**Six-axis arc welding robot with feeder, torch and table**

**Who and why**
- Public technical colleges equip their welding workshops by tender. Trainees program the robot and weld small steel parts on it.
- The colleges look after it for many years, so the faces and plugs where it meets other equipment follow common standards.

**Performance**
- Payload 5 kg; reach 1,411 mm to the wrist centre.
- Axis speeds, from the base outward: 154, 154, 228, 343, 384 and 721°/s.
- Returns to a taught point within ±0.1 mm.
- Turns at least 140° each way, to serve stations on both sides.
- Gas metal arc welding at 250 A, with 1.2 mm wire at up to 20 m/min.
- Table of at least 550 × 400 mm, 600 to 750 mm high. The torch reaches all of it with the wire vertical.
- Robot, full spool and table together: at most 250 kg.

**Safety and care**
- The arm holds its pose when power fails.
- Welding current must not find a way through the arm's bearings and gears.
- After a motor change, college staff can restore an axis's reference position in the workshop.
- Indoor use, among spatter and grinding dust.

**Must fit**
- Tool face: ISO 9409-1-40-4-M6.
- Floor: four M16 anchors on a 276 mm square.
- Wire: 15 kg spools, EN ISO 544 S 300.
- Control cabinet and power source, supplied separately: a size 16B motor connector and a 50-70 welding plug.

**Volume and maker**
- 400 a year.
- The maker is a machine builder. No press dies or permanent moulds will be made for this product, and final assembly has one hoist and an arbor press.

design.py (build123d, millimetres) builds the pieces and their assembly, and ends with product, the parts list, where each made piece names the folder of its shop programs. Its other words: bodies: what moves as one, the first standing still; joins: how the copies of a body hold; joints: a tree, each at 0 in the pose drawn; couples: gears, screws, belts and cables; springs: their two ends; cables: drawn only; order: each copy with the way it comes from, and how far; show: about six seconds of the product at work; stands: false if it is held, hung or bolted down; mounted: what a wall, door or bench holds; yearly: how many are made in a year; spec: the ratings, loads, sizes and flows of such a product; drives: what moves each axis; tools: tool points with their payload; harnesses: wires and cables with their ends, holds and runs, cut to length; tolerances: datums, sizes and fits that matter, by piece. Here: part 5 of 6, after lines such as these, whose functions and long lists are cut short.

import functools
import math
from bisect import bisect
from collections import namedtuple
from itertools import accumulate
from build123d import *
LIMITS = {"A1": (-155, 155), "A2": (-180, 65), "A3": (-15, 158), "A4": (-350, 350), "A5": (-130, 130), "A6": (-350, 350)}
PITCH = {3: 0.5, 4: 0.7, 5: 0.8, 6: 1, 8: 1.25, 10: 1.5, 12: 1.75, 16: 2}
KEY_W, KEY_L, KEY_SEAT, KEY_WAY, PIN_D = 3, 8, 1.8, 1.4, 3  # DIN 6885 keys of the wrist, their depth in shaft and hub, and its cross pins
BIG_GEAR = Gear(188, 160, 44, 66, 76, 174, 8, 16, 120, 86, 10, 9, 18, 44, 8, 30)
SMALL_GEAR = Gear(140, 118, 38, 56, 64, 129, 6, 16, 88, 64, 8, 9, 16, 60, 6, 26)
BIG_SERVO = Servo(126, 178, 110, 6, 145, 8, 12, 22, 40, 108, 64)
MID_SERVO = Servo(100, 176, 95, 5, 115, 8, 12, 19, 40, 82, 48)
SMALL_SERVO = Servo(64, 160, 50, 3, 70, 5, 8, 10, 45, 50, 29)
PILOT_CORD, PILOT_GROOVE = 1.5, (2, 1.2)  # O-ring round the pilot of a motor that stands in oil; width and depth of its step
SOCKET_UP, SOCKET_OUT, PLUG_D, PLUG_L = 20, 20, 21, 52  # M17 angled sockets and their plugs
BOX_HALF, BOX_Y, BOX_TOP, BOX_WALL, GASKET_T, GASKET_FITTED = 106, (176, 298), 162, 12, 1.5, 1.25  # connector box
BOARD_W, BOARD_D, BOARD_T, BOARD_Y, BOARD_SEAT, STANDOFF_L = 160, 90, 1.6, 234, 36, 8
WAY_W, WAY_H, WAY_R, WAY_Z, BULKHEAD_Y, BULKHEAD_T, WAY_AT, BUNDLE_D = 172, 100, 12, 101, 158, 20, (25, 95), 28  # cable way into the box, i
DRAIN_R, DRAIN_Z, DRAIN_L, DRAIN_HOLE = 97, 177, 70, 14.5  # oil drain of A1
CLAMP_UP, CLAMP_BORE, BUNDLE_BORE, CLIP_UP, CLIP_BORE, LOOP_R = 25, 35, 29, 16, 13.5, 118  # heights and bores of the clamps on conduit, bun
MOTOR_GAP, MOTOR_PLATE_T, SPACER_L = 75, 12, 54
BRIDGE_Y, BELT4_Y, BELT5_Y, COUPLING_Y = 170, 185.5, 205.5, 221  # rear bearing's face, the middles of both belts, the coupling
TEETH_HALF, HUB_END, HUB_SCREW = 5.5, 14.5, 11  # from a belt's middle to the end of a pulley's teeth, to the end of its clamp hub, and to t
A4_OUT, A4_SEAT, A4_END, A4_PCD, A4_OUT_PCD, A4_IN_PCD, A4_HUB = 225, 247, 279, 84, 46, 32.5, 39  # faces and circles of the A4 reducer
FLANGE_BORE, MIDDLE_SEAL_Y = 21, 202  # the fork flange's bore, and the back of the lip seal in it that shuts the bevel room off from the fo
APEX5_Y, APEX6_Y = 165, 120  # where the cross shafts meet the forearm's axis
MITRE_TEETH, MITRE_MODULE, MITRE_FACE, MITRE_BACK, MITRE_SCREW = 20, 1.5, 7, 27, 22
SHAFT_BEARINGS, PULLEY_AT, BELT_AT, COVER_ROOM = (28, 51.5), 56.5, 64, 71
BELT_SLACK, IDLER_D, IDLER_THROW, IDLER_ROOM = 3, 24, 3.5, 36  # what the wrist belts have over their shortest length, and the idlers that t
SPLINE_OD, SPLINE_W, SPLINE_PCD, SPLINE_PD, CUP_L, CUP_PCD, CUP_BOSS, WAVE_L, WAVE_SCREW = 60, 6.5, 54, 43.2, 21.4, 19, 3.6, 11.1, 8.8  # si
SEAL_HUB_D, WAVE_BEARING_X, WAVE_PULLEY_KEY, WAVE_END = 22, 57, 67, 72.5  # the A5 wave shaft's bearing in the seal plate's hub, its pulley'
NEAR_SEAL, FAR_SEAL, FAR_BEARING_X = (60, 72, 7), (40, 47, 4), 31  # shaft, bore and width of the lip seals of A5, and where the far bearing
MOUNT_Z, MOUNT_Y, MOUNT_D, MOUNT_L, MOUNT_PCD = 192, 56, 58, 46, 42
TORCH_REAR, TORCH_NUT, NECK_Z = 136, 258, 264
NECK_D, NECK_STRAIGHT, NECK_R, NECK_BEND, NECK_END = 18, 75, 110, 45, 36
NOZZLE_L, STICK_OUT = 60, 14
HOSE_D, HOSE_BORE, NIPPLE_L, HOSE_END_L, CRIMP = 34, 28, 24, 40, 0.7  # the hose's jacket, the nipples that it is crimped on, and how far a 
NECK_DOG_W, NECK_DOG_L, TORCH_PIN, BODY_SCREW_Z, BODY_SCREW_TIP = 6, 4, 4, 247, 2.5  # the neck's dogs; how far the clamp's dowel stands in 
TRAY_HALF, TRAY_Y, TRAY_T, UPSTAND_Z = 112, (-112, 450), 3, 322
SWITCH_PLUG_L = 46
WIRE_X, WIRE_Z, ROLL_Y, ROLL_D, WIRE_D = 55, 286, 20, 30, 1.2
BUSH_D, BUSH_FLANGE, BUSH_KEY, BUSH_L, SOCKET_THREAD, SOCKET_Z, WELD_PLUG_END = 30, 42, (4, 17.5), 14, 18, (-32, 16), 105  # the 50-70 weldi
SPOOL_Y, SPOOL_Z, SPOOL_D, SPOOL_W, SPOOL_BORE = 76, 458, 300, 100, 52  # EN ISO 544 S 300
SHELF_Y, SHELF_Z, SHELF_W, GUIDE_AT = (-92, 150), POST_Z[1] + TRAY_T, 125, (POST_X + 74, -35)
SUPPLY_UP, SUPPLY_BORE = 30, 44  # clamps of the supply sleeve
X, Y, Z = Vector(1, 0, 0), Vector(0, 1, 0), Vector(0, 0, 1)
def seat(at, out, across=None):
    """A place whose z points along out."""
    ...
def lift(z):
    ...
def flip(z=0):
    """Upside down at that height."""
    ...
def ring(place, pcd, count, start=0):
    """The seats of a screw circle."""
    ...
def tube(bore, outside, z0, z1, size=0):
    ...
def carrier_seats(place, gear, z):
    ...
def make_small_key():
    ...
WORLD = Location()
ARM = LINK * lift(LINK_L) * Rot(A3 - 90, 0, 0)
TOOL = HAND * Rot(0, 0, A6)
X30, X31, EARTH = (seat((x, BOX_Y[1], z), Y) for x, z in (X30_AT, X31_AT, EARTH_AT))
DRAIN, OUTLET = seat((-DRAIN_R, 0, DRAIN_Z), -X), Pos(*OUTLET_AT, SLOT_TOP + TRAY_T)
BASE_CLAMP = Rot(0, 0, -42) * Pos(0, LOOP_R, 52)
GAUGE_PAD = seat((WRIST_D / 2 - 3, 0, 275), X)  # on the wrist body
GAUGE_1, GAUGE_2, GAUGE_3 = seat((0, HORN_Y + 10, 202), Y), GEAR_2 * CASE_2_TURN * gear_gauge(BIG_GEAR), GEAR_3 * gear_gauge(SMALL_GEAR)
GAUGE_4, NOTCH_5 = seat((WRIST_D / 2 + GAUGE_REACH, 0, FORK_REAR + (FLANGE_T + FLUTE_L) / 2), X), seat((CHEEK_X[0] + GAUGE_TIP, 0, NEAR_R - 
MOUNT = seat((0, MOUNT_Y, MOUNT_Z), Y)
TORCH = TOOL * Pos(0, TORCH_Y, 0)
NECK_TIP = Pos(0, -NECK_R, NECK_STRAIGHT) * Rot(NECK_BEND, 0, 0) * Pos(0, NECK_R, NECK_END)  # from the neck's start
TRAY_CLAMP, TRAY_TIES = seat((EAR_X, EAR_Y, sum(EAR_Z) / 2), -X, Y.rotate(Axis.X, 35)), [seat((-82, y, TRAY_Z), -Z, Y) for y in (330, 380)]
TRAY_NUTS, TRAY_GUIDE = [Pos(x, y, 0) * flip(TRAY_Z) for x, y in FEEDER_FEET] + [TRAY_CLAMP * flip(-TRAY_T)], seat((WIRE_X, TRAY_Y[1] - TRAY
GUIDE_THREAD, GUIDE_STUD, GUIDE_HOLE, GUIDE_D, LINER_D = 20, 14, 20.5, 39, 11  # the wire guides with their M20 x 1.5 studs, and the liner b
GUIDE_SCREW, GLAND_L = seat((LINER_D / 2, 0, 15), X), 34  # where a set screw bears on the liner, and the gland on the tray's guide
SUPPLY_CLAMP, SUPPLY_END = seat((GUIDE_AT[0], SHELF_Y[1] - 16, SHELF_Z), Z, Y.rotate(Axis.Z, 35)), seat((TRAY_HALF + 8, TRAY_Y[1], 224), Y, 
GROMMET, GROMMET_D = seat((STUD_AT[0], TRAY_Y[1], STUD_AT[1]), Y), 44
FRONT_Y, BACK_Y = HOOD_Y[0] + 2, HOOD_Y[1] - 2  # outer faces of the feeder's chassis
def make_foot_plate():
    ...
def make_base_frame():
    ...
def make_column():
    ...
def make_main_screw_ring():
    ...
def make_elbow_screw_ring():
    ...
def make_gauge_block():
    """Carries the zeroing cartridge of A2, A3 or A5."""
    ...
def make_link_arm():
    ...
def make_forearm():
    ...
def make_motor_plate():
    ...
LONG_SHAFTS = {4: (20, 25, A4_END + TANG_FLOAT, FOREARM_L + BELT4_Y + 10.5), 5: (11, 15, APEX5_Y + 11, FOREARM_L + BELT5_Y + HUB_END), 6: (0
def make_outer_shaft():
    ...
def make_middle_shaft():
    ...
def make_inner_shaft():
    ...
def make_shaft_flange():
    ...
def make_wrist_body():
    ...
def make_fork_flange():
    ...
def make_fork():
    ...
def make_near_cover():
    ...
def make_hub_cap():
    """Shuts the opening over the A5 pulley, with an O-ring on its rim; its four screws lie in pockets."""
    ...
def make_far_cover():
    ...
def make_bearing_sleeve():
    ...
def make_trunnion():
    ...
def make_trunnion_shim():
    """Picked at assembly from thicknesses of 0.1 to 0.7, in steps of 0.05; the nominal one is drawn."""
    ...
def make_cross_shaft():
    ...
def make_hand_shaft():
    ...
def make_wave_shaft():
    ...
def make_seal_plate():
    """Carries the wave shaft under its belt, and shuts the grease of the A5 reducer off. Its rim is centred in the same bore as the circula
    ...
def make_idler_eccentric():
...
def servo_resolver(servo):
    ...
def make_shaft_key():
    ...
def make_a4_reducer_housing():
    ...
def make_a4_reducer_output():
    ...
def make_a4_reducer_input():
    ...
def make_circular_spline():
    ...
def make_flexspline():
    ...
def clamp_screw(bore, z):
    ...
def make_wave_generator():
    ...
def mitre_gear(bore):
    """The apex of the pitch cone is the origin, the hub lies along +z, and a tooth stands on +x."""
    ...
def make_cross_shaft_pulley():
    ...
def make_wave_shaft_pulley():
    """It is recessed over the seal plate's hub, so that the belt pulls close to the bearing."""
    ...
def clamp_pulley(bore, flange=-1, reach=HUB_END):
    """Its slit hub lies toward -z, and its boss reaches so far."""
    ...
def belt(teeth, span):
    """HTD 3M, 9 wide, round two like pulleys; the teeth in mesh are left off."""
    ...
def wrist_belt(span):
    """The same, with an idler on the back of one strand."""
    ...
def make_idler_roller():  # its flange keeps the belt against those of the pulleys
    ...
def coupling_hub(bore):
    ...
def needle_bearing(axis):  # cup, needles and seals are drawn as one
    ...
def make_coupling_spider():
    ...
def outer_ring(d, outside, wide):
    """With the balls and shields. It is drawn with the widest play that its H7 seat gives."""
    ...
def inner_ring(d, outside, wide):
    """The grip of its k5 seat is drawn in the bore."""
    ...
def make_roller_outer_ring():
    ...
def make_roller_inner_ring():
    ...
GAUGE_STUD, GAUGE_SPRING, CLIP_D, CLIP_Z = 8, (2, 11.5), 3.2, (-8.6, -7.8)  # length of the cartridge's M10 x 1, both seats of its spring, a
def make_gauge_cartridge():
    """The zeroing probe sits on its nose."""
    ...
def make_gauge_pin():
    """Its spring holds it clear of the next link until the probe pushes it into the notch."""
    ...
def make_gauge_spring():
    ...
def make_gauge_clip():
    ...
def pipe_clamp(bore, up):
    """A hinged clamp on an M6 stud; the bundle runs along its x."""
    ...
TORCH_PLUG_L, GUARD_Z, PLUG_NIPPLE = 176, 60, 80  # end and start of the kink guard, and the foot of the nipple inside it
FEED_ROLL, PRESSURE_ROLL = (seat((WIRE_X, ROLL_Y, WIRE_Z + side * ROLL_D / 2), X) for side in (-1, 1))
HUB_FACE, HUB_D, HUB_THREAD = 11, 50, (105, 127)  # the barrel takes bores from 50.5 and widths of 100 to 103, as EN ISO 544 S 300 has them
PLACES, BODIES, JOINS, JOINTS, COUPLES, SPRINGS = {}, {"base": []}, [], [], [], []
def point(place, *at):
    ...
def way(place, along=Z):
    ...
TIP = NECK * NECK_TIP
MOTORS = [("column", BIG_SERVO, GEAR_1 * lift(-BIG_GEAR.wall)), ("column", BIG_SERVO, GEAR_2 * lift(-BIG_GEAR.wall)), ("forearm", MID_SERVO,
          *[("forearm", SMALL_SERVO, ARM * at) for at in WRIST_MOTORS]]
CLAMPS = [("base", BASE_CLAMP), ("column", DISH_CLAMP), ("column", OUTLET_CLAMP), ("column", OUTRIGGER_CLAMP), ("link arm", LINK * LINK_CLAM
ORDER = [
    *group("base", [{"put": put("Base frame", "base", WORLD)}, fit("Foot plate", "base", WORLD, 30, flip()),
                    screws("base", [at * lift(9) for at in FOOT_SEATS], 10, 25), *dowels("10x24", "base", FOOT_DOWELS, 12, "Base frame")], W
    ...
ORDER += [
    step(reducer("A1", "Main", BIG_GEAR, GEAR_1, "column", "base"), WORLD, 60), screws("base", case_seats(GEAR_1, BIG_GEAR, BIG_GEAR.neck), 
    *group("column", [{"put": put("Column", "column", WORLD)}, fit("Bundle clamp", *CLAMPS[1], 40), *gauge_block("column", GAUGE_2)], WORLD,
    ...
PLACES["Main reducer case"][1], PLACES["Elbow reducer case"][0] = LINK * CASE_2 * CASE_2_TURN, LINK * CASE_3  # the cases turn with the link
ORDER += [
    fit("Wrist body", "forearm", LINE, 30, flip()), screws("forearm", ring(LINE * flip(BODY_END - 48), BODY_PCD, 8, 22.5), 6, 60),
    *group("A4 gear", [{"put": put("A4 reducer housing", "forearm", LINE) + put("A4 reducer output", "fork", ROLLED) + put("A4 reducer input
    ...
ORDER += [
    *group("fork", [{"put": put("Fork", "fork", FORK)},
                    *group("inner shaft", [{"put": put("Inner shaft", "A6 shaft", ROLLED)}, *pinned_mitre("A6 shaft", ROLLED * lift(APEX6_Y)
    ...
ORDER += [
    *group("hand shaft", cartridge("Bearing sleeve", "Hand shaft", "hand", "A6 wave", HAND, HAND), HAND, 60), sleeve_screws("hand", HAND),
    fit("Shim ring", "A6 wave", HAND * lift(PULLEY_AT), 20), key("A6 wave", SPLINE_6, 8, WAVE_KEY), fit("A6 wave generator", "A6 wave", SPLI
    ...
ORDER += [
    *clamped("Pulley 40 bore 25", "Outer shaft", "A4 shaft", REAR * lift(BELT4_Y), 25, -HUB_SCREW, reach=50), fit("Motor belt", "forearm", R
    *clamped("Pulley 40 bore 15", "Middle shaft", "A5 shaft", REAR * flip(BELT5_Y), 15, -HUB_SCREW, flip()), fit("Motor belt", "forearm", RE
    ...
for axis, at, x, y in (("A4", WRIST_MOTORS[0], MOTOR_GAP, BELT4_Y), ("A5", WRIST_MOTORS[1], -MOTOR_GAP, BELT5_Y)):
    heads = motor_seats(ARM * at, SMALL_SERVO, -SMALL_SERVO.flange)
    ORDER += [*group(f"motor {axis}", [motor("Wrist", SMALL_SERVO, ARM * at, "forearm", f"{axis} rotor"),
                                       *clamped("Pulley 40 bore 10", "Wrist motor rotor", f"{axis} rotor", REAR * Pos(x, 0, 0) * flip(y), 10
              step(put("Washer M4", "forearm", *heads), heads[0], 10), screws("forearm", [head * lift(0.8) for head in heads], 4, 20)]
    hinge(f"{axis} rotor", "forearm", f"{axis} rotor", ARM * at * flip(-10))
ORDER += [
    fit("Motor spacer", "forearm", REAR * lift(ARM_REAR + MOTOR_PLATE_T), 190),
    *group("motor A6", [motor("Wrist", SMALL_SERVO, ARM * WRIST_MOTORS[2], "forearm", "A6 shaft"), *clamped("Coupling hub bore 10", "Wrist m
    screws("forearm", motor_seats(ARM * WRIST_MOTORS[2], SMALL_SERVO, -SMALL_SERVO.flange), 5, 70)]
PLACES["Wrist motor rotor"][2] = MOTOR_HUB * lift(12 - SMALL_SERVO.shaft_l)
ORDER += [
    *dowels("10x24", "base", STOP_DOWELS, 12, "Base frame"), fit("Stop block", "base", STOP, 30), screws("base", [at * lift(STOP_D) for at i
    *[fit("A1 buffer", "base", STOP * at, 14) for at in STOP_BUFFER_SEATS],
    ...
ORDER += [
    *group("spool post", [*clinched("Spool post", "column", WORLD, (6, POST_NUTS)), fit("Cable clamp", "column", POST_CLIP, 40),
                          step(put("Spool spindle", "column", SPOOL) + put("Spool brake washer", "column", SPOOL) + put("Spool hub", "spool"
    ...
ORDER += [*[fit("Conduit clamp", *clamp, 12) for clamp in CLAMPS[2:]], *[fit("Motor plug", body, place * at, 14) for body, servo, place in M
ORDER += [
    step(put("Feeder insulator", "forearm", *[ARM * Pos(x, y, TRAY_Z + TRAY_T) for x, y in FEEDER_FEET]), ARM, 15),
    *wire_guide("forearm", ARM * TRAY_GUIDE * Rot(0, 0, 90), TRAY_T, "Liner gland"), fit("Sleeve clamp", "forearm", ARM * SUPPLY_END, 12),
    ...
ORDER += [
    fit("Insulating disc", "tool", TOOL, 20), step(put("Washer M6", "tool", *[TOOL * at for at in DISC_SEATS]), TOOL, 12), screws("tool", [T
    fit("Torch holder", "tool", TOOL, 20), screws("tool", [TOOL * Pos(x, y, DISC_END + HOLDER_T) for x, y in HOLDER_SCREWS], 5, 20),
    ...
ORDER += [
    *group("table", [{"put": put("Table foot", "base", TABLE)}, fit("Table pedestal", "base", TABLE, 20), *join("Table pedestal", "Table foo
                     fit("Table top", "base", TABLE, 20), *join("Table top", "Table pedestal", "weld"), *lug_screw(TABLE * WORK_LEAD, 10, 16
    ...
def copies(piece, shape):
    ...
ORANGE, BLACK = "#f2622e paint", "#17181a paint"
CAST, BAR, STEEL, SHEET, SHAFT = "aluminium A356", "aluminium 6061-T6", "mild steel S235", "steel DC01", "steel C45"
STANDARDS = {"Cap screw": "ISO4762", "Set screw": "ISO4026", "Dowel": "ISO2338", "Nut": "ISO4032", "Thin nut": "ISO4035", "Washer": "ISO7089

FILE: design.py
MADE = {
    "Foot plate": (STEEL, ORANGE), "Base frame": (CAST, BLACK), "Box lid": (SHEET, BLACK), "Stop block": (STEEL, "blackened steel"), "Resolver board": ("FR4", "green plastic"),
    "Lid gasket": ("rubber NBR", "black rubber"), "Box bulkhead": ("foam", "black rubber"), "Slot lid": (STEEL, BLACK), "Gauge block": (BAR, "aluminium"), "Gauge pin": ("stainless steel 303", "stainless steel"),
    "Column": (CAST, ORANGE), "Slot cover": (STEEL, BLACK), "Outrigger": (STEEL, BLACK), "Link arm": (CAST, ORANGE), "Link cover": (SHEET, ORANGE),
    "Forearm": (CAST, ORANGE), "Motor plate": (BAR, ORANGE), "Motor spacer": (BAR, BLACK),
    "Outer shaft": ("structural steel S355", "bright steel"), "Middle shaft": ("hardened shaft steel", "bright steel"), "Inner shaft": ("hardened shaft steel", "bright steel"), "Shaft flange": (SHAFT, "bright steel"),
    "Wrist body": (BAR, ORANGE), "Gauge plate": (BAR, "aluminium"), "Gauge cartridge": ("stainless steel 303", "stainless steel"), "Fork flange": ("aluminium 7075-T6", "#5a2a1e paint"),
    "Fork": (CAST, ORANGE), "Near cover": (BAR, ORANGE), "Far cover": (BAR, ORANGE), "Bearing sleeve": (SHAFT, "bright steel"), "Trunnion": (SHAFT, "bright steel"),
    "Cross shaft": (SHAFT, "bright steel"), "Hand shaft": (SHAFT, "bright steel"), "Wave shaft": (SHAFT, "bright steel"), "Seal plate": (SHAFT, "bright steel"), "Idler eccentric": (SHAFT, "blackened steel"),
    "Spline carrier": (SHAFT, "bright steel"), "Clamp ring": (SHAFT, "bright steel"), "Swing housing": (CAST, ORANGE), "Hand housing": (BAR, ORANGE),
    "Bearing cap": (BAR, "#5a2a1e paint"), "Output washer": (SHEET, "bright steel"), "Tool flange": (SHAFT, "blackened steel"),
    "Insulating disc": ("phenolic laminate", "#7d3b32 plastic"), "Torch holder": (BAR, "aluminium"), "Clamp seat": (BAR, "aluminium"), "Clamp cap": (BAR, "aluminium"),
    "Torch housing": ("phenolic laminate", "black plastic"), "Torch body": ("brass C360", "brass"), "Torch nut": ("brass C360", "brass"), "Neck sleeve": ("phenolic laminate", "black plastic"),
    "Hose ferrule": ("brass C260", "brass"), "Gas diffuser": ("brass C360", "brass"), "Gas nozzle": ("copper", "chrome"),
    "Feeder tray": (STEEL, BLACK), "Feeder chassis": (SHEET, BLACK), "Feeder hood": (SHEET, "#fa7440 paint"), "Wire guide": ("acetal (POM)", "black plastic"),
    "Spool post": (STEEL, "#2e2e2c paint"), "Spool shelf": (STEEL, "#3c4244 paint"),
    "Table top": (STEEL, "#2c373c paint"), "Table pedestal": (STEEL, BLACK), "Table foot": (STEEL, BLACK), "Fixture plate": ("brass C360", "brass"),
    "Main screw ring": ("wear steel 450 HB", "ground steel"), "Elbow screw ring": ("wear steel 450 HB", "ground steel"), "Hub cap": (BAR, ORANGE), "Trunnion shim": (SHEET, "bright steel")}


def thread(seats, d, depth, male=False, pitch=None):
    return [{"male": male, "d": d, "pitch": pitch or PITCH[d], "from": point(at), "to": point(at, 0, 0, -depth)} for at in seats]


def fine(seats, depth=9):
    return thread(seats, 10, depth, pitch=1)


def bought(name, finish, grams, material="steel", **more):
    return {"bought": name, "material": material, "finish": finish, "grams": grams, **more}


PIECES = {name: {"folder": name.lower().replace(" ", "_"), "material": material, "finish": finish} for name, (material, finish) in MADE.items()}
for name, threads in {"Base frame": thread([X31], 16, BOX_WALL, pitch=1.5), "Gauge cartridge": thread([lift(-2)], 10, GAUGE_STUD - 2, True, 1), "Gauge plate": fine([GAUGE_PAD.inverse() * GAUGE_4]),
                      "Gauge block": fine([WORLD]), "Slot cover": fine([GAUGE_1]), "Torch housing": thread([lift(HOUSING_NOSE)], NOSE_THREAD, 14, True, 1.5),
                      "Torch nut": thread([flip(TORCH_NUT)], NOSE_THREAD, 17, pitch=1.5), "Wire guide": thread([lift(-3)], GUIDE_THREAD, GUIDE_STUD - 3, True, 1.5),
                      "Gas nozzle": thread([flip(2)], NOZZLE_THREAD, 15, pitch=1), "Gas diffuser": thread([lift(NECK_NOSE - 2)], 10, 10, True, 1)}.items():
    PIECES[name]["threads"] = threads
PIECES["Hose ferrule"]["set"] = True
for name in PLACES:
    kind, _, size = name.removesuffix(" thread lock").rpartition(" ")
    if kind in STANDARDS:
        PIECES[name] = {"bought": f"{STANDARDS[kind]} {size}"}
for size in ("M8x35", "M6x30", "M3x8"):  # their heads are painted with the arm
    PIECES[f"Cap screw {size}"]["finish"] = ORANGE
for side, share in (("outer", 0.6), ("inner", 0.4)):
    PIECES |= {f"Bearing {size} {side} ring": {"bought": f"BEARING {size}"} for size in (685, 6800, 6802, 6805)}
    PIECES |= {f"Bearing {size} {side} ring": bought(name, "ground steel", grams * share, "bearing steel") for size, name, grams in (
        (687, "deep groove ball bearing 7 x 14 x 5, sealed, 1.2 kN", 3), (6807, "thin section bearing 35 x 47 x 7, radial, sealed, 3.1 kN", 29), (6810, "thin section bearing 50 x 65 x 7, radial, sealed, 6.1 kN", 52),
        ("crossed roller", "crossed roller bearing 30 x 55 x 10, split outer ring, 8.36 kN", 120))}
for size, gear, name, grams in (("Main", BIG_GEAR, "two-stage cycloidal reducer size 60, 120 to 1, 600 N m, with angular-contact main bearings", 8900),
                                ("Elbow", SMALL_GEAR, "two-stage cycloidal reducer size 25, 104 to 1, 245 N m, with angular-contact main bearings", 3900)):
    PIECES |= {f"{size} reducer case": bought(name, ORANGE, 0.41 * grams), f"{size} reducer main bearing": bought(name, "ground steel", 0.04 * grams),
               f"{size} reducer carrier": bought(name, "bright steel", 0.3 * grams, threads=thread(carrier_seats(WORLD, gear, 0), gear.carrier_screw, 2 * gear.carrier_screw + 1)),
               f"{size} reducer cycloid disc": bought(name, "grey steel", 0.07 * grams), f"{size} reducer crank": bought(name, "bright steel", 0.016 * grams), f"{size} reducer pinion": bought(name, "blackened steel", 0.02 * grams),
               f"{size} reducer lip seal": bought(name, "black rubber", 30, "rubber FKM"), **{f"{size} reducer {seal}": bought(name, "black rubber", 2, "rubber NBR") for seal in ("O-ring", "face O-ring")}}
for size, servo, name, grams in (("Main", BIG_SERVO, "AC servomotor 400 V 1.9 kW, 6 N m, 3100 rpm, with resolver and 24 V brake 12 N m", 8500),
                                 ("Elbow", MID_SERVO, "AC servomotor 400 V 1 kW, 2.6 N m, 4000 rpm, with resolver and 24 V brake 4 N m", 5200),
                                 ("Wrist", SMALL_SERVO, "AC servomotor 400 V 0.35 kW, 0.6 N m, 6000 rpm, top speed 6100 rpm, with resolver and 24 V brake 1 N m", 1900)):
    PIECES |= {f"{size} motor case": bought(name, BLACK, 0.24 * grams, "aluminium", threads=thread(servo_sockets(servo), 17, 7, True, 1)), f"{size} motor stator": bought(name, "copper", 0.36 * grams),
               f"{size} motor rotor": bought(name, "bright steel", 0.23 * grams, threads=thread([lift(servo.shaft_l)] * (servo is not SMALL_SERVO), 5, 18)),
               f"{size} motor brake": bought(name, "zinc steel", 0.12 * grams), f"{size} motor resolver": bought(name, "grey steel", 0.03 * grams), f"{size} motor bearing": bought(name, "ground steel", 0.01 * grams)}
for axis, name in (("A5", "strain wave reducer, cup component set 17, 80 to 1, 22 N m"), ("A6", "strain wave reducer, cup component set 17, 50 to 1, 16 N m")):
    PIECES |= {f"{axis} circular spline": bought(name, "grey steel", 75, "cast iron"), f"{axis} flexspline": bought(name, "bright steel", 30, "alloy steel"),
               f"{axis} wave generator": bought(name, "bright steel", 45, "bearing steel", threads=thread([seat((9.4, 0, WAVE_SCREW), X)], 3, 5.4))}
for name, hub, key_at in (("Pulley 30 bore 10", "boss on the flange side", 0), ("Wave shaft pulley", f"recess {SEAL_HUB_D + 1} x 5 on the flange side", WAVE_PULLEY_KEY - BELT_AT)):
    PIECES[name] = bought(f"timing pulley HTD 3M, 30 teeth, 9 mm belt, one flange, bore 10 with keyway, {hub}", "aluminium", 18, BAR, threads=thread([seat((13.9, 0, key_at), X)], 4, 7.5))
for bore in (10, 15, 25):
    PIECES[f"Pulley 40 bore {bore}"] = bought(f"timing pulley HTD 3M, 40 teeth, 9 mm belt, one flange, clamp hub, bore {bore}", "aluminium", 42, BAR, threads=thread([clamp_screw(bore, -HUB_SCREW) * lift(-5.5)], 3, 9))
for bore in (8, 10, 15):
    PIECES[f"Mitre gear bore {bore}"] = bought(f"mitre bevel gear module 1.5, 20 teeth, bore {bore} with {'keyway' if bore == 10 else 'cross hole'}, hardened", "blackened steel", 40, "hardened steel",
                                               threads=thread([seat((12.5, 0, MITRE_SCREW), X)] * (bore == 10), 4, 6))
for d, length in [(PIN_D, length) for length in (6, 8, 12, 24)] + [(gear.pin, gear.pin_l) for gear in (BIG_GEAR, SMALL_GEAR)]:
    PIECES[f"Spring pin {d}x{length}"] = bought(f"slotted spring pin ISO 8752 {d} x {length}, heavy duty", "blackened steel", d * d * length / 270, "spring steel")
for name, length in (("A5 belt", 2 * APEX5_Y + 90 + BELT_SLACK), ("A6 belt", 2 * APEX6_Y + 90 + BELT_SLACK), ("Motor belt", 2 * MOTOR_GAP + 120)):
    PIECES[name] = bought(f"timing belt HTD 3M, 3 mm pitch, 9 wide, endless, {length} long", "black rubber", length / 50, "rubber", flexible=True)
A4_UNIT, COUPLING, DRIVE, HUB, WIRE, TOGGLE = ("strain wave reducer, hollow shaft unit size 20 with crossed roller bearing, 80 to 1, 34 N m", "jaw coupling 30 mm, clamp hubs, bores 8 and 10, backlash-free",
                                               "wire drive unit with 24 V 60 W gear motor and encoder, rolls 30 mm at 1340 degrees a second", "spool hub with drag brake for S 300 spools", "welding wire 1.2 mm, 15 kg on spool S 300", "horizontal toggle clamp 500 N")
IDLER, SWAN_NECK = "flanged idler roller 15 x 24 x 10 on sealed ball bearings", "insulated, indexed swan neck 45 degrees for an air-cooled 250 A MIG torch"
EURO_PLUG, WELD_SOCKET = "Euro torch plug with hose nipple and kink guard", "welding cable panel socket 50-70, 400 A, with keyed insulating bushes and nut"
PIECES |= {
    "A4 reducer housing": bought(A4_UNIT, "grey steel", 930), "A4 reducer output": bought(A4_UNIT, "bright steel", 280, threads=thread(ring(flip(A4_OUT), A4_OUT_PCD, 8), 4, 9)),
    "A4 reducer input": bought(A4_UNIT, "bright steel", 170, threads=thread(ring(lift(A4_END), A4_IN_PCD, 6), 3, 5.5)),
    "A4 lip seal": bought("low-friction lip seal without spring, shaft 100, bore 120, 12 wide", "black rubber", 40, "rubber NBR"), "A6 lip seal": bought("sealing ring G 50 x 58 x 4, nbr", "black rubber", 5, "rubber NBR"),
    "A5 near lip seal": bought("rotary shaft seal 60 x 72 x 7, type A, nbr", "black rubber", 14, "rubber NBR"), "A5 far lip seal": bought("sealing ring G 40 x 47 x 4, nbr", "black rubber", 3, "rubber NBR"),
    "Needle bearing HK1516": bought("drawn cup needle bearing HK1516-2RS, 15 x 21 x 16, sealed and greased", "ground steel", 15, "bearing steel"),
    "Needle bearing HK0812": bought("drawn cup needle bearing HK0812-2RS, 8 x 12 x 12, sealed and greased", "ground steel", 3.3, "bearing steel"),
    "Shaft seal": bought("lip seal G 10 x 17 x 3, nbr", "black rubber", 1, "rubber NBR"), "Key 3x3x8": bought("parallel key DIN 6885 A 3 x 3 x 8", "bright steel", 0.5),
    "Middle shaft seal": bought("lip seal G 15 x 21 x 3, nbr", "black rubber", 1, "rubber NBR"),
    "Idler race": bought(IDLER, "ground steel", 6, "bearing steel"), "Idler roller": bought(IDLER, "ground steel", 12, "bearing steel"),
    **{f"Coupling hub bore {bore}": bought(COUPLING, "aluminium", 22, BAR, threads=thread([clamp_screw(bore, 4) * lift(-5.5)], 3, 9)) for bore in (8, 10)}, "Coupling spider": bought(COUPLING, "red plastic", 5, "TPU"),
    "Gauge spring": bought("compression spring, wire 0.5, outside 6.5, free length 13", "stainless steel", 0.15, "spring steel"),
    "Drain pipe": bought("hexagon pipe extension M10 x 1 taper, male and female, 70 long", "zinc steel", 50, threads=thread([WORLD], 10, 8, True, 1) + fine([lift(DRAIN_L)], 11)),
    "A1 buffer": bought("polyurethane stop buffer 40 x 32, stud M8", "white plastic", 75, "polyurethane", threads=thread([WORLD], 8, 12, True)),
    "Sleeve clamp": bought("hinged conduit clamp NW 33, stud M6", "black plastic", 34, "PA6", threads=thread([WORLD], 6, 8, True)),
    "Split grommet": bought("split rubber grommet for a 44 mm hole, bore 28", "black rubber", 11, "rubber EPDM"),
    "Blanking plug": bought("blanking plug M16 x 1.5", "nickel", 12, "brass", threads=thread([WORLD], 16, 8, True, 1.5)),
    "Shaft key": bought("parallel key DIN 6885 A 6 x 6 x 28", "bright steel", 7), "Shim ring": bought("shim ring 8 x 12.5 x 1", "bright steel", 0.6),
    "Oil plug": bought("taper screw plug DIN906 M10x1, steel, hexagon socket 5", "zinc steel", 4, threads=thread([WORLD], 10, 8, True, 1)),
    "Eye bolt": bought("eye bolt DIN580 M12, 340 kg, steel C15E", "#b8402c paint", 163, threads=thread([WORLD], 12, 20.5, True)),
    "Buffer": bought("polyurethane stop buffer 26 x 20, stud M6", "white plastic", 18, "polyurethane", threads=thread([WORLD], 6, 9, True)),
    "A5 buffer": bought("polyurethane stop buffer 15 x 12, stud M4", "black plastic", 4, "polyurethane", threads=thread([WORLD], 4, 6, True)),
    "Conduit clamp": bought("hinged conduit clamp NW 26, stud M6", "black plastic", 22, "PA6", threads=thread([WORLD], 6, 8, True)),
    "Bundle clamp": bought("hinged cable clamp 29 mm, stud M6", "black plastic", 19, "PA6", threads=thread([WORLD], 6, 8, True)),
    "Cable clamp": bought("hinged cable clamp 13 mm, stud M6", "black plastic", 9, "PA6", threads=thread([WORLD], 6, 8, True)),
    "Motor plug": bought("M17 cable plug, keyed", "nickel", 55, "zinc", threads=thread([WORLD], 17, 6, pitch=1)),
    "Board standoff": bought("board pillar M3, 8 high, with stud", "brass", 2, "brass", threads=thread([WORLD], 3, 6, True) + thread([lift(STANDOFF_L)], 3, 6)),
    "Motor cable socket": bought("heavy-duty bulkhead connector size 16B, 40 crimp contacts, 500 V 16 A", "grey paint", 230, "aluminium"),
    "Panel socket": bought("round panel socket, 12 pins 3 A, M16 x 1.5 mounting thread", "nickel", 22, "brass", threads=thread([WORLD], 16, 16, True, 1.5)),
    "Switch socket": bought("round panel socket, 2 pins 3 A, M16 x 1.5 mounting thread, coupling thread M15 x 1", "nickel", 22, "brass", threads=thread([WORLD], 16, 16, True, 1.5) + thread([lift(14)], 15, 10, True, 1)),
    "Panel nut": bought("panel nut M16 x 1.5", "nickel", 5, "brass", threads=thread([lift(4)], 16, 4, pitch=1.5)),
    "Current socket": bought(WELD_SOCKET, "brass", 90, "brass", threads=thread([lift(-10)], SOCKET_THREAD, -10 - SOCKET_Z[0], True, 1)), "Current plug": bought("welding cable plug 50-70, 400 A, twist lock", "black plastic", 170, "brass"),
    "Socket nut": bought(WELD_SOCKET, "brass", 12, "brass", threads=thread([lift(6)], SOCKET_THREAD, 6, pitch=1)), **{f"Socket {side} bush": bought(WELD_SOCKET, "black plastic", 20, "PA6") for side in ("front", "rear")},
    "Gas valve": bought("solenoid gas valve 2/2, 24 V 5 W", "brass", 140, "brass", threads=thread([lift(8)], 16, 10, True, 1.5)),
    "Feeder insulator": bought("insulating standoff M6 x 15, male-female", "#7d3b32 plastic", 14, "bakelite", threads=thread([WORLD], 6, 8, True) + thread([lift(15)], 6, 11)),
    "Grommet": bought("rubber grommet for a 44 mm hole", "black rubber", 7, "rubber EPDM"),
    "Hood knob": bought("wing knob with stud M5 x 8", "black plastic", 9, threads=thread([WORLD], 5, 8, True)),
    "Wire drive motor": bought(DRIVE, "dark grey paint", 1900, "aluminium"), **{name: bought(DRIVE, "bright steel", 70, "hardened steel") for name in ("Feed roll", "Pressure roll")},
    "Torch socket": bought("Euro torch socket with insulating flange", "black plastic", 260, "brass", threads=thread([lift(18)], 40, 14, True, 2)),
    "Torch plug": bought(EURO_PLUG, "#23282e plastic", 180, "PA6", threads=thread([lift(18)], 40, 14, pitch=2)), "Kink guard": bought(EURO_PLUG, "#23282e plastic", 100, "TPE"),
    "Hose end": bought("outer hose 34 x 28 of a 250 A MIG torch cable", "#1d2126 rubber", 15, "rubber CR"),
    "Plastic set screw": bought("set screw M5 x 12 with a plain tip, glass-filled polyamide", "black plastic", 0.3, "PA6-GF30", threads=thread([WORLD], 5, 12 - BODY_SCREW_TIP, True)),
    "Switch plug": bought("round cable plug, 2 pins 3 A, coupling nut M15 x 1", "nickel", 20, "brass", threads=thread([lift(14)], 15, 9, pitch=1)),
    "Liner gland": bought("cable gland with female thread M20 x 1.5, grips 7 to 13", "black plastic", 14, "PA6", threads=thread([lift(GUIDE_STUD)], GUIDE_THREAD, GUIDE_STUD, pitch=1.5)),
    "Collision mount": bought("torch collision mount with switch, 24 V", "#94423c paint", 420, "aluminium", threads=thread(ring(flip(), MOUNT_PCD, 4, 45) + ring(lift(MOUNT_L), MOUNT_PCD, 4, 45), 5, 10)),
    "Torch neck": bought(SWAN_NECK, "chrome", 150, "brass", threads=thread([NECK_TIP * lift(NECK_NOSE)], NOZZLE_THREAD, NECK_NOSE - 2, True, 1)), "Neck insulation": bought(SWAN_NECK, "white plastic", 17, "glass-silicone laminate"),
    "Neck conductor": bought(SWAN_NECK, "copper", 185, "copper", threads=fine([NECK_TIP * lift(NECK_NOSE)], 14)), "Nozzle insulator": bought("ceramic spatter ring 12 x 16.5 x 5 for a MIG nozzle", "white plastic", 2, "ceramic"),
    "Contact tip": bought("contact tip M6 for 1.2 mm wire", "copper", 9, "copper", threads=thread([WORLD], 6, 8, True)),
    "Spool spindle": bought(HUB, "blackened steel", 680, threads=thread(ring(flip(), SPINDLE_PCD, 4, 45), 6, 7)), "Spool brake washer": bought(HUB, "black rubber", 3, "rubber"),
    "Spool hub": bought(HUB, "black plastic", 190, "PA6", threads=thread([lift(HUB_THREAD[1])], HUB_D, HUB_THREAD[1] - HUB_THREAD[0], True, 3)),
    "Spool nut": bought("ring nut for spool hub", "black plastic", 30, "PA6", threads=thread([flip(HUB_FACE + SPOOL_W)], HUB_D, 12, pitch=3)),
    "Wire spool": bought(WIRE, "#23272a plastic", 750, "PS"), "Wire coil": bought(WIRE, "bright steel", 15000),
    "Toggle clamp": bought(TOGGLE, "blackened steel", 86), "Toggle lever": bought(TOGGLE, "zinc steel", 9), "Toggle grip": bought(TOGGLE, "#e0426a plastic", 12, "PVC"),
    "Workpiece": bought("lap joint test coupon, 3 mm steel", "bright steel", 510, prop=True)}

# ======== Wiring
# Supply rails, all from the cabinet and the power source, which are left out; the cabinet's stop buttons cut the drives and drop the brakes:
#   X30: six servo outputs of 400 V (A1, A2: 4 A, 10 A peak; A3: 2.4 A, 7 A peak; A4 to A6: 1 A, 3 A peak), each with earth and a 24 V 0.7 A brake output; one screened power cable to each motor,
#        its braid clamped all round in the plug's shell and earthed in the housing of X30
#   X31: 24 V 0.2 A and the RS-485 link for the resolver board, which makes 12 V, 5 V and 3.3 V; four screened twisted pairs from it to each resolver and winding sensor
#   Feeder: 24 V 2.5 A for the wire drive, its encoder, 24 V 0.2 A for the gas valve, the loop of the collision switch, and 250 A of welding current, by the sleeve from the spool carrier
#   The welding current returns by the work, the fixture and the table to the screw on the table's foot; the robot's earth has its own screw on the connector box

def terminal(on, place, by, **more):
    return {"on": on, "by": by, "at": point(place), "out": way(place), "row": way(place, X), **more}


def held(place, up, by, **more):
    return {"by": by, **more, "at": point(place, 0, 0, up), "along": way(place, X)}


def breakout(place, at, along):
    return {"at": point(place, *at), "along": way(place, Vector(along).normalized())}


def trough(angle, z):
    return point(Rot(0, 0, -angle), 0, LOOP_R, z)


POWER = [("U", "black"), ("V", "brown"), ("W", "grey"), ("PE", "green-yellow"), ("BRAKE+", "red"), ("BRAKE-", "blue")]
SIGNALS = [("EXC{}_P", "white"), ("EXC{}_N", "brown"), ("SIN{}_P", "green"), ("SIN{}_N", "yellow"), ("COS{}_P", "grey"), ("COS{}_N", "pink"), ("SENSOR{}", "red"), ("GND", "blue"), ("SCREEN", "black")]  # the last is the braid's drain wire
PLUGS = [terminal(case, place * at * lift(PLUG_L), "M17") for (_, servo, place), case in zip(MOTORS, [f"{size} motor case-{k}" for size, count in (("Main", 2), ("Elbow", 1), ("Wrist", 3)) for k in range(1, count + 1)])
         for at in servo_sockets(servo)]
ROBOT_HARNESS = {
    "name": "Robot cable set", "after": "Motor cable socket-1",
    "ends": {"X30": terminal("Motor cable socket-1", X30 * flip(-20), "lead", pitch=1.2),
             **{f"J{axis}": {"board": "Resolver board-1", "ref": f"J{axis}", "keyed": "numbered, and cut to reach its own socket"} for axis in range(1, 7)},
             **{f"{'XP' if k % 2 else 'XM'}{k // 2 + 1}": {**plug, "drawn": f"Motor plug-{k + 1}", "after": f"Motor plug-{k + 1}", "keyed": "power and signal inserts differ; numbered"} for k, plug in enumerate(PLUGS)}},
    "holds": {"c1": held(BASE_CLAMP, CLAMP_UP, "Bundle clamp-1"), "post": held(POST_CLIP, CLIP_UP, "Cable clamp-1", after="@spool post"),
              **{f"c{k + 2}": held(place, CLAMP_UP, f"Conduit clamp-{k}" if k else "Bundle clamp-2", after=f"Conduit clamp-{k}" if k else "@column") for k, (_, place) in enumerate(CLAMPS[1:])},
              "box": breakout(WORLD, (WAY_AT[0], BULKHEAD_Y + BULKHEAD_T + 4, WAY_AT[1]), (0, -1, 0)), "slot": breakout(OUTLET, (0, 0, 10), (0, 0, 1)),
              "m1": breakout(WORLD, (42, 142, 355), (0.25, 0.15, 1)), "m2": breakout(WORLD, (148, -20, 323), (-0.35, -1, 0)),
              **{f"t{k}": {"tie": "Feeder tray-1", "after": "@tray", "at": point(ARM * at, 0, 0, 12.5), "along": way(ARM, Y)} for k, at in enumerate(TRAY_TIES, 1)},
              "rear": breakout(ARM, (-68, 430, 122), (0.3, 0, -1)), "m3": breakout(ARM, (140, 160, -66), (0.1, -1, -0.1))},
    "runs": [["X30", 120, "box"], *[[f"J{axis}", length, "box"] for axis, length in enumerate((150, 135, 120, 110, 115, 125), 1)],
             {"via": ["box", 118, "c1"], "cover": "ties"}, {"via": ["c2", 145, [52, 116, 230], "slot"], "cover": "ties"},
             {"via": ["c1", 590, trough(90, 77), trough(136, 78), trough(170, 144), trough(140, 208), trough(100, 211), "c2"], "cover": "braid"},  # the A1 loop rolls along the drum's wall
             {"via": ["slot", 160, [5, 148, 335], "c3"], "cover": "braid"},
             {"via": ["c3", 252, [-195, 160, 300], "c4", 715, [-254, -130, 350], [-254, -180, 480], [-248, -105, 640], "c5", 488, point(ARM, -195, -10, 85), "c6"], "cover": "conduit 26"},
             {"via": ["c6", 272, point(ARM, -138, 200, 248), point(ARM, -126, 262, 180), "t1", 51, "t2", 89, "rear"], "cover": "braid"},
             {"via": ["slot", 67, "m1"], "cover": "braid"}, ["m1", 104, "XM1"], ["m1", 135, "XP1"],
             {"via": ["slot", 215, [85, 122, 342], [140, 85, 332], "post", 46, "m2"], "cover": "braid"}, ["m2", 107, "XM2"], ["m2", 95, "XP2"],
             {"via": ["rear", 450, point(ARM, -40, 400, 10), point(ARM, 100, 280, -45), "m3"], "cover": "braid"}, ["m3", 93, "XM3"], ["m3", 95, "XP3"],
             *[["rear", length, plug] for plug, length in (("XM4", 225), ("XP4", 195), ("XM5", 115), ("XP5", 115), ("XM6", 120), ("XP6", 105))]],
    "cables": [*[{"kind": f"6x{mm2} screened robot cable 600 V", "d": d, "from": "X30", "to": f"XM{axis}",
                  "cores": [[f"{net}{axis}", str(6 * axis - 5 + k), str(k + 1), colour, (amps, amps, amps, 0, 0.7, 0.7)[k]] for k, (net, colour) in enumerate(POWER)]}
                 for axis, (mm2, d, amps) in enumerate([(0.75, 8.1, 4), (0.75, 8.1, 4), (0.75, 8.1, 2.4), *[(0.5, 7.2, 1)] * 3], 1)],
               *[{"kind": "4x2x0.14 screened twisted pair robot cable with drain wire", "d": 5.4, "from": f"J{axis}", "to": f"XP{axis}",
                  "cores": [[net.format(axis), str(k + 1), str(k + 1), colour, 0.03] for k, (net, colour) in enumerate(SIGNALS)]} for axis in range(1, 7)]]}
DATA_HARNESS = {
    "name": "Data lead", "after": "Panel socket-1",
    "ends": {"X31": terminal("Panel socket-1", X31 * flip(-16), "solder", pitch=2.5), "J7": {"board": "Resolver board-1", "ref": "J7"}},
    "runs": [{"via": ["X31", 125, "J7"], "cover": "twisted"}],
    "wires": [[net, f"X31.{k}", f"J7.{k}", f"AWG24 {colour}", 0.2] for k, (net, colour) in enumerate([("+24V", "red"), ("GND", "blue"), ("BUS_A", "white"), ("BUS_B", "green")], 1)]}
FEEDER_HARNESS = {
    "name": "Feeder wiring", "after": "Panel nut-4",
    "ends": {"in": terminal("Panel socket-2", ARM * CONTROL * flip(-16), "solder", pitch=1.6), "switch": terminal("Switch socket-1", ARM * SWITCH_SOCKET * flip(-16), "solder", pitch=2.5),
             "motor": terminal("Wire drive motor-1", ARM * FEED_ROLL * seat((31, 0, -120), X), "lead", pitch=3), "encoder": terminal("Wire drive motor-1", ARM * FEED_ROLL * seat((31, 0, -133), X), "lead", pitch=2),
             "valve": terminal("Gas valve-1", ARM * VALVE * Pos(0, -28, 0) * flip(-32), "spade 4.8", pitch=10)},
    "holds": {"y": breakout(ARM, (-45, 140, 295), (-0.2, -1, -0.1))},
    "runs": [{"via": ["in", 120, "y"], "cover": "ties"}, ["y", 260, "switch"], ["y", 100, "motor"], ["y", 108, "encoder"], ["y", 90, "valve"]],
    "wires": [[net, f"in.{k}", end, size, amps] for k, (net, end, size, amps) in enumerate([
        ("FEED+", "motor.1", "AWG20 red", 2.5), ("FEED-", "motor.2", "AWG20 black", 2.5), ("GAS+", "valve.1", "AWG20 yellow", 0.2), ("GAS-", "valve.2", "AWG20 blue", 0.2),
        ("CRASH1", "switch.1", "AWG22 white", 0.02), ("CRASH2", "switch.2", "AWG22 brown", 0.02),
        ("ENC+", "encoder.1", "AWG24 orange", 0.03), ("ENC-", "encoder.2", "AWG24 violet", 0.03), ("ENC_A", "encoder.3", "AWG24 pink", 0.01), ("ENC_B", "encoder.4", "AWG24 grey", 0.01)], 1)]}
CURRENT_HARNESS = {
    "name": "Welding current", "after": "Panel nut-4",
    "ends": {"in": terminal("Current socket-1", ARM * STUD * flip(SOCKET_Z[0]), "screw", amps=400, mm2=70), "out": terminal("Torch socket-1", ARM * EURO * seat((-7, 0, -50), -X), "screw", amps=350, mm2=70)},
    "runs": [["in", 372, point(ARM, -5, 120, 305), point(ARM, -20, 10, 330), "out"]], "wires": [["WELD+", "in.1", "out.1", "70 mm2 black flex silicone", 250]]}
GAS_HARNESS = {
    "name": "Gas hose", "after": "Panel nut-4",
    "ends": {"in": terminal("Gas valve-1", ARM * VALVE * flip(-44), "fitting"), "out": terminal("Torch socket-1", ARM * EURO * seat((-15.8, 0, -18), -X), "fitting")},
    "runs": [["in", 400, point(ARM, -45, 80, 222), point(ARM, -35, -40, 225), "out"]], "cables": [{"kind": "PU hose 6x4", "d": 6, "from": "in", "to": "out"}]}
SUPPLIES = {"current": ("robot welding cable 70 mm2, torsion rated", 15.5, terminal("Current plug-1", ARM * STUD * lift(WELD_PLUG_END), "lead"), (8, 4), 467),  # kind, diameter, end, place in the grommet, length
            "gas": ("PU hose 8x6", 8, terminal("Gas valve-1", ARM * VALVE * lift(22), "fitting"), (-9, 6), 425),
            "control": ("screened robot control cable, torsion rated", 8, terminal("Panel socket-2", ARM * CONTROL * lift(14), "M17"), (-4, -9), 415)}
SUPPLY_HARNESS = {  # from the power source's hose package; it is clamped at both ends, and its slack hangs in a bow behind the shelf
    "name": "Feeder supply", "after": "Feeder hood-1",
    "ends": {"source": {"by": "open", "body": "column", "at": point(SUPPLY_CLAMP, -30, 0, SUPPLY_UP), "out": way(SUPPLY_CLAMP, X)}, **{name: line[2] for name, line in SUPPLIES.items()}},
    "holds": {"shelf": held(SUPPLY_CLAMP, SUPPLY_UP, "Sleeve clamp-1"), "tray": held(ARM * SUPPLY_END, SUPPLY_UP, "Sleeve clamp-2"), "fan": breakout(ARM * SUPPLY_END, (22, 0, SUPPLY_UP), (1, 0, 0))},
    "runs": [["source", 30, "shelf"], {"via": ["shelf", 1900, [140, 260, 740], [50, 330, 520], [-30, 490, 290], [-90, 690, 400], [-30, 680, 730], point(ARM, 110, 520, 40), "tray"], "cover": "conduit 33"},
             ["tray", 22, "fan"], *[["fan", length, point(ARM, 85 + x, 530, 300 - z), point(ARM * GROMMET, 20 + x, z - 25, 75 - x), point(ARM * GROMMET, x, z, 15), point(ARM * GROMMET, x, z, -15), name]
                                    for name, (kind, d, end, (x, z), length) in SUPPLIES.items()]],
    "cables": [{"kind": kind, "d": d, "from": "source", "to": name} for name, (kind, d, *_) in SUPPLIES.items()]}
HARNESSES = [ROBOT_HARNESS, DATA_HARNESS, FEEDER_HARNESS, CURRENT_HARNESS, GAS_HARNESS, SUPPLY_HARNESS]


def lead(body, place, at, along):
    return [body, point(place, *at), way(place, Vector(along).normalized())]

def on_arm(*stations):
    return [lead("forearm", ARM, at, along) for at, along in stations]


CABLES = [
    # The torch hose: the wire's liner in a jacket, which also brings current and gas. Its core is soldered into the torch body and the Euro plug, and its jacket crimped at both ends; with it fitted
    # the controller keeps A4 and A6 within half a turn. Its arch is the slack for the loop that it makes when A5 folds the torch back; it is only drawn
    {"d": HOSE_D, "finish": "#1d2126 rubber", "through": [*[lead("forearm", ARM * EURO, (0, 0, z), (0, 0, 1)) for z in (PLUG_NIPPLE + HOSE_END_L, TORCH_PLUG_L)],
                                                         *on_arm(((62, -396, 298), (0.1, -1, 0.3)), ((79, -530, 386), (0.1, -1, 1)), ((84, -705, 448), (-0.1, -1, -0.5))),
                                                         lead("fork", ARM, (50, -760, 292), (-0.45, 0.45, -1)), lead("tool", TORCH * TORCH_NIPPLE, (0, 0, HOSE_END_L), (0, 0, -1))]},
    # The collision switch's two-core lead runs in the hose's jacket; only the loop at each end is drawn
    {"d": 4, "finish": "black rubber", "through": [lead("forearm", ARM * SWITCH_SOCKET, (0, 0, SWITCH_PLUG_L), (0, 0, 1)), *on_arm(((-30, -290, 300), (0.1, -1, -0.1)), ((-20, -380, 262), (0.3, 0, -1)), ((40, -330, 280), (1, 0.3, 0.5)))]},
    {"d": 4, "finish": "black rubber", "through": [lead("tool", TORCH, (0, 16, TORCH_REAR - 12), (0, 1, -0.5)), lead("tool", TORCH, (-12, 52, TORCH_REAR), (-0.3, 0, 1)),
                                                  lead("tool", TORCH, (-34, 0, TORCH_REAR + 26), (0, -1, 0.3)), lead("tool", TOOL * MOUNT, (-MOUNT_D / 2, 0, 15), (1, 0, -0.5))]},
    # The liner: a conduit of its own, 1860 long for the whole range of A2 and A3, from the shelf's guide in one free bow of R 150 or more straight into the tray's;
    # from there on to the feeder's guide, and in the torch up to the contact tip
    {"d": LINER_D, "finish": "black plastic", "through": [
        *[lead("column", Pos(*GUIDE_AT, SHELF_Z), at, along)
          for at, along in (((0, 0, LINER_SEATS[1][1]), (0, 0, 1)), ((0, 0, 30), (0, 0, 1)), ((0, 59, 171), (0, 1, 1)), ((0, 200, 230), (0, 1, 0)), ((-50, 480, 195), (-0.35, 1, -0.18)))],
        *on_arm(((105, 670, -125), (-0.42, 1, -0.05)), ((40, 840, -70), (-0.35, 1, 0.85)), ((20, 910, 85), (0.05, 0, 1)), ((38, 850, 227), (0.25, -1, 1)),
                *[((WIRE_X, y, WIRE_Z), (0, -1, 0)) for y in (700, TRAY_Y[1] + GLAND_L, TRAY_Y[1] - 2)])]},
    {"d": LINER_D, "finish": "white plastic", "through": [lead("forearm", ARM * at, (0, 0, LINER_SEATS[1][1]), (0, 0, sense)) for at, sense in ((TRAY_GUIDE, 1), (INLET, -1))]},
    {"d": 4, "finish": "bright steel", "through": [*[lead("tool", TORCH, (0, 0, z), (0, 0, 1)) for z in (TORCH_REAR, NECK_Z + NECK_STRAIGHT)], *[lead("tool", TIP, (0, 0, z), (0, 0, 1)) for z in (-NECK_END, 28)]]},
    # The welding wire: off the spool, through the rolls, and out of the contact tip
    {"d": WIRE_D, "finish": "bright steel", "through": [lead("column", Pos(GUIDE_AT[0], SPOOL_Y, SPOOL_Z) * Rot(-6, 0, 0), (0, 9 - SPOOL_D / 2, 0), (0, 0, 1)), lead("column", WORLD, (*GUIDE_AT, SHELF_Z + 3), (0, 0.1, 1))]},
    {"d": WIRE_D, "finish": "bright steel", "through": on_arm(((WIRE_X, BACK_Y + 6, WIRE_Z), (0, -1, 0)), ((WIRE_X, FRONT_Y - 18, WIRE_Z), (0, -1, 0)))},
    {"d": WIRE_D, "finish": "bright steel", "through": [lead("tool", TIP, (0, 0, z), (0, 0, 1)) for z in (28, NOZZLE_L + STICK_OUT)]}]


def motion(seconds, *angles, fed=0):
    """A move of all six axes; while it welds, the rolls have drawn so many mm of wire off the spool."""
    wire = {"wire feed": round(math.degrees(2 * fed / ROLL_D)), "spool": -round(math.degrees(2 * fed / SPOOL_D))} if fed else {}
    return {"move": dict(zip(LIMITS, angles)) | wire, "seconds": seconds, "steady": bool(fed)}


SHOW = [motion(0.8, 4.6, 0.4, -0.3, -4.8, -1.1, 6.9, fed=120), motion(0.8, 9.1, 1.3, -0.8, -9.8, -2, 14, fed=240), motion(0.5, 9.1, 3.3, -14.2, -10.7, 9.3, 15.4),
        motion(1, 80, 25, -35, -60, 20, 90), motion(1.7, -80, 10, -30, 45, 30, -90), motion(1, -2.7, 2, -13.3, -0.3, 11.6, 0.4),
        motion(0.5, -2.7, -0.1, 0.1, 2.7, 0.8, -4), motion(0.5, 0, 0, 0, 0, 0, 0, fed=315)]

if __name__ == "__main__":
    assembly = Compound(children=[
        *copies("Base frame", make_base_frame()),  # Base frame
        *copies("Foot plate", make_foot_plate()),  # Foot plate
        *copies("Bundle clamp", pipe_clamp(BUNDLE_BORE, CLAMP_UP)),  # Bundle clamp
        *copies("Main reducer case", gear_case(BIG_GEAR)),  # Main reducer case
        *copies("Main reducer crank", gear_crank(BIG_GEAR)),  # Main reducer crank
        *copies("Main reducer main bearing", gear_bearing(BIG_GEAR)),  # Main reducer main bearing
        *copies("Main reducer lip seal", lip_seal(BIG_GEAR.carrier, gear_levels(BIG_GEAR)[0], 7)),  # Main reducer lip seal
        *copies("Main reducer O-ring", o_ring(BIG_GEAR.body - 3.6, 2)),  # Main reducer O-ring
        *copies("Main reducer carrier", gear_carrier(BIG_GEAR)),  # Main reducer carrier
        *copies("Main reducer face O-ring", o_ring(BIG_GEAR.carrier - 11, 2)),  # Main reducer face O-ring
        *copies("Main reducer cycloid disc", gear_disc(BIG_GEAR)),  # Main reducer cycloid disc
        *copies("Column", make_column()),  # Column
        *copies("Main motor case", servo_case(BIG_SERVO)),  # Main motor case
        *copies("Main motor stator", servo_stator(BIG_SERVO)),  # Main motor stator
        *copies("Main motor brake", servo_brake(BIG_SERVO)),  # Main motor brake
        *copies("Main motor resolver", servo_resolver(BIG_SERVO)),  # Main motor resolver
        *copies("Main motor bearing", servo_bearing(BIG_SERVO)),  # Main motor bearing
        *copies("Main motor rotor", servo_rotor(BIG_SERVO)),  # Main motor rotor
        *copies("Shaft key", make_shaft_key()),  # Shaft key
        *copies("Main reducer pinion", gear_pinion(BIG_GEAR, BIG_SERVO)),  # Main reducer pinion
        *copies("O-ring 111x1.5", o_ring(111, PILOT_CORD)),  # O-ring 111x1.5
        *copies("Link arm", make_link_arm()),  # Link arm
        *copies("Elbow reducer case", gear_case(SMALL_GEAR)),  # Elbow reducer case
        *copies("Elbow reducer crank", gear_crank(SMALL_GEAR)),  # Elbow reducer crank
        *copies("Elbow reducer main bearing", gear_bearing(SMALL_GEAR)),  # Elbow reducer main bearing
        *copies("Elbow reducer lip seal", lip_seal(SMALL_GEAR.carrier, gear_levels(SMALL_GEAR)[0], 7)),  # Elbow reducer lip seal
        *copies("Elbow reducer O-ring", o_ring(SMALL_GEAR.body - 3.6, 2)),  # Elbow reducer O-ring
        *copies("Elbow reducer carrier", gear_carrier(SMALL_GEAR)),  # Elbow reducer carrier
        *copies("Elbow reducer face O-ring", o_ring(SMALL_GEAR.carrier - 11, 2)),  # Elbow reducer face O-ring
        *copies("Elbow reducer cycloid disc", gear_disc(SMALL_GEAR)),  # Elbow reducer cycloid disc
        *copies("Forearm", make_forearm()),  # Forearm
        *copies("Elbow motor case", servo_case(MID_SERVO)),  # Elbow motor case
        *copies("Elbow motor stator", servo_stator(MID_SERVO)),  # Elbow motor stator
        *copies("Elbow motor brake", servo_brake(MID_SERVO)),  # Elbow motor brake
        *copies("Elbow motor resolver", servo_resolver(MID_SERVO)),  # Elbow motor resolver
        *copies("Elbow motor bearing", servo_bearing(MID_SERVO)),  # Elbow motor bearing
        *copies("Elbow motor rotor", servo_rotor(MID_SERVO)),  # Elbow motor rotor
        *copies("Elbow reducer pinion", gear_pinion(SMALL_GEAR, MID_SERVO)),  # Elbow reducer pinion
        *copies("O-ring 96x1.5", o_ring(96, PILOT_CORD)),  # O-ring 96x1.5
        *copies("Wrist body", make_wrist_body()),  # Wrist body
        *copies("A4 reducer housing", make_a4_reducer_housing()),  # A4 reducer housing
        *copies("A4 reducer output", make_a4_reducer_output()),  # A4 reducer output
        *copies("A4 reducer input", make_a4_reducer_input()),  # A4 reducer input
        *copies("Outer shaft", make_outer_shaft()),  # Outer shaft
        *copies("Shaft flange", make_shaft_flange()),  # Shaft flange
        *copies("Needle bearing HK1516", needle_bearing(4)),  # Needle bearing HK1516
        *copies("A4 lip seal", pressed_seal(100, 120, 12)),  # A4 lip seal
        *copies("Fork flange", make_fork_flange()),  # Fork flange
        *copies("Middle shaft seal", make_shaft_seal(LONG_SHAFTS[5][1], FLANGE_BORE)),  # Middle shaft seal
        *copies("Bearing 6802 outer ring", outer_ring(15, 24, 5)),  # Bearing 6802 outer ring
        *copies("Bearing 6802 inner ring", inner_ring(15, 24, 5)),  # Bearing 6802 inner ring
        *copies("Middle shaft", make_middle_shaft()),  # Middle shaft
        *copies("Needle bearing HK0812", needle_bearing(5)),  # Needle bearing HK0812
        *copies("Spring pin 3x6", tube(1.8, PIN_D, 0, 6, 0.2)),  # Spring pin 3x6
        *copies("Spring pin 3x8", tube(1.8, PIN_D, 0, 8, 0.2)),  # Spring pin 3x8
        *copies("Spring pin 3x12", tube(1.8, PIN_D, 0, 12, 0.2)),  # Spring pin 3x12
        *copies("Spring pin 3x24", tube(1.8, PIN_D, 0, 24, 0.2)),  # Spring pin 3x24
        *copies("Spring pin 6x26", tube(3.6, SMALL_GEAR.pin, 0, SMALL_GEAR.pin_l, 0.3)),  # Spring pin 6x26
        *copies("Spring pin 8x30", tube(5, BIG_GEAR.pin, 0, BIG_GEAR.pin_l, 0.4)),  # Spring pin 8x30
        *copies("Main screw ring", make_main_screw_ring()),  # Main screw ring
        *copies("Elbow screw ring", make_elbow_screw_ring()),  # Elbow screw ring
        *copies("Mitre gear bore 8", mitre_gear(8)),  # Mitre gear bore 8
        *copies("Bearing 687 outer ring", outer_ring(7, 14, 5)),  # Bearing 687 outer ring
        *copies("Bearing 687 inner ring", inner_ring(7, 14, 5)),  # Bearing 687 inner ring
        *copies("Mitre gear bore 15", mitre_gear(15)),  # Mitre gear bore 15
        *copies("Inner shaft", make_inner_shaft()),  # Inner shaft
        *copies("Mitre gear bore 10", mitre_gear(10)),  # Mitre gear bore 10
        *copies("Fork", make_fork()),  # Fork
        *copies("Bearing 6800 outer ring", outer_ring(10, 19, 5)),  # Bearing 6800 outer ring
        *copies("Bearing 6800 inner ring", inner_ring(10, 19, 5)),  # Bearing 6800 inner ring
        *copies("Bearing sleeve", make_bearing_sleeve()),  # Bearing sleeve
        *copies("Cross shaft", make_cross_shaft()),  # Cross shaft
        *copies("Pulley 30 bore 10", make_cross_shaft_pulley()),  # Pulley 30 bore 10
        *copies("Wave shaft pulley", make_wave_shaft_pulley()),  # Wave shaft pulley
        *copies("Key 3x3x8", make_small_key()),  # Key 3x3x8
        *copies("Shaft seal", make_shaft_seal()),  # Shaft seal
        *copies("Swing housing", make_swing_housing()),  # Swing housing
        *copies("Bearing 6810 outer ring", outer_ring(50, 65, 7)),  # Bearing 6810 outer ring
        *copies("Bearing 6810 inner ring", inner_ring(50, 65, 7)),  # Bearing 6810 inner ring
        *copies("Gauge cartridge", make_gauge_cartridge()),  # Gauge cartridge
        *copies("Gauge pin", make_gauge_pin()),  # Gauge pin
        *copies("Gauge spring", make_gauge_spring()),  # Gauge spring
        *copies("Clip 3.2", make_gauge_clip()),  # Clip 3.2
        *copies("Gauge block", make_gauge_block()),  # Gauge block
        *copies("Trunnion", make_trunnion()),  # Trunnion
        *copies("Trunnion shim", make_trunnion_shim()),  # Trunnion shim
        *copies("Bearing 6807 outer ring", outer_ring(35, 47, 7)),  # Bearing 6807 outer ring
        *copies("Bearing 6807 inner ring", inner_ring(35, 47, 7)),  # Bearing 6807 inner ring
        *copies("A5 near lip seal", pressed_seal(*NEAR_SEAL)),  # A5 near lip seal
        *copies("A5 far lip seal", pressed_seal(*FAR_SEAL)),  # A5 far lip seal
        *copies("Seal plate", make_seal_plate()),  # Seal plate
        *copies("Idler eccentric", make_idler_eccentric()),  # Idler eccentric
        *copies("Idler race", inner_ring(15, IDLER_D, 10)),  # Idler race
        *copies("Idler roller", make_idler_roller()),  # Idler roller
        *copies("Spline carrier", make_spline_carrier()),  # Spline carrier
        *copies("A5 circular spline", make_circular_spline()),  # A5 circular spline
        *copies("A5 flexspline", make_flexspline()),  # A5 flexspline
        *copies("Clamp ring", make_clamp_ring()),  # Clamp ring
        *copies("Bearing 685 outer ring", outer_ring(5, 11, 5)),  # Bearing 685 outer ring
        *copies("Bearing 685 inner ring", inner_ring(5, 11, 5)),  # Bearing 685 inner ring
        *copies("Wave shaft", make_wave_shaft()),  # Wave shaft
        *copies("A5 wave generator", make_wave_generator()),  # A5 wave generator
        *copies("A5 belt", wrist_belt(APEX5_Y)),  # A5 belt
        *copies("A6 belt", wrist_belt(APEX6_Y)),  # A6 belt
        *copies("Dowel 4x12", tube(0, 4, 0, 12, 0.4)),  # Dowel 4x12
        *copies("Near cover", make_near_cover()),  # Near cover
        *copies("Hub cap", make_hub_cap()),  # Hub cap
        *copies("O-ring 75x1.5", o_ring(75, 1.5)),  # O-ring 75x1.5
        *copies("Far cover", make_far_cover()),  # Far cover
        *copies("Hand shaft", make_hand_shaft()),  # Hand shaft
        *copies("Shim ring", tube(8, 12.5, 0, 1)),  # Shim ring
        *copies("A6 wave generator", make_wave_generator()),  # A6 wave generator
        *copies("Hand housing", make_hand_housing()),  # Hand housing
        *copies("Bearing crossed roller outer ring", make_roller_outer_ring()),  # Bearing crossed roller outer ring
        *copies("Bearing crossed roller inner ring", make_roller_inner_ring()),  # Bearing crossed roller inner ring
        *copies("Bearing cap", make_bearing_cap()),  # Bearing cap
        *copies("A6 lip seal", pressed_seal(50, 58, 4)),  # A6 lip seal
        *copies("Tool flange", make_tool_flange()),  # Tool flange
        *copies("Output washer", make_output_washer()),  # Output washer
        *copies("A6 circular spline", make_circular_spline()),  # A6 circular spline
        *copies("A6 flexspline", make_flexspline()),  # A6 flexspline
        *copies("Bearing 6805 outer ring", outer_ring(25, 37, 7)),  # Bearing 6805 outer ring
        *copies("Bearing 6805 inner ring", inner_ring(25, 37, 7)),  # Bearing 6805 inner ring
        *copies("Pulley 40 bore 25", clamp_pulley(25, reach=BELT4_Y - BRIDGE_Y)),  # Pulley 40 bore 25
        *copies("Pulley 40 bore 15", clamp_pulley(15, flange=1)),  # Pulley 40 bore 15
        *copies("Coupling hub bore 8", coupling_hub(8)),  # Coupling hub bore 8
        *copies("Coupling hub bore 10", coupling_hub(10)),  # Coupling hub bore 10
        *copies("Coupling spider", make_coupling_spider()),  # Coupling spider
        *copies("Motor belt", belt(40, MOTOR_GAP)),  # Motor belt
        *copies("Motor plate", make_motor_plate()),  # Motor plate
        *copies("Wrist motor case", servo_case(SMALL_SERVO)),  # Wrist motor case
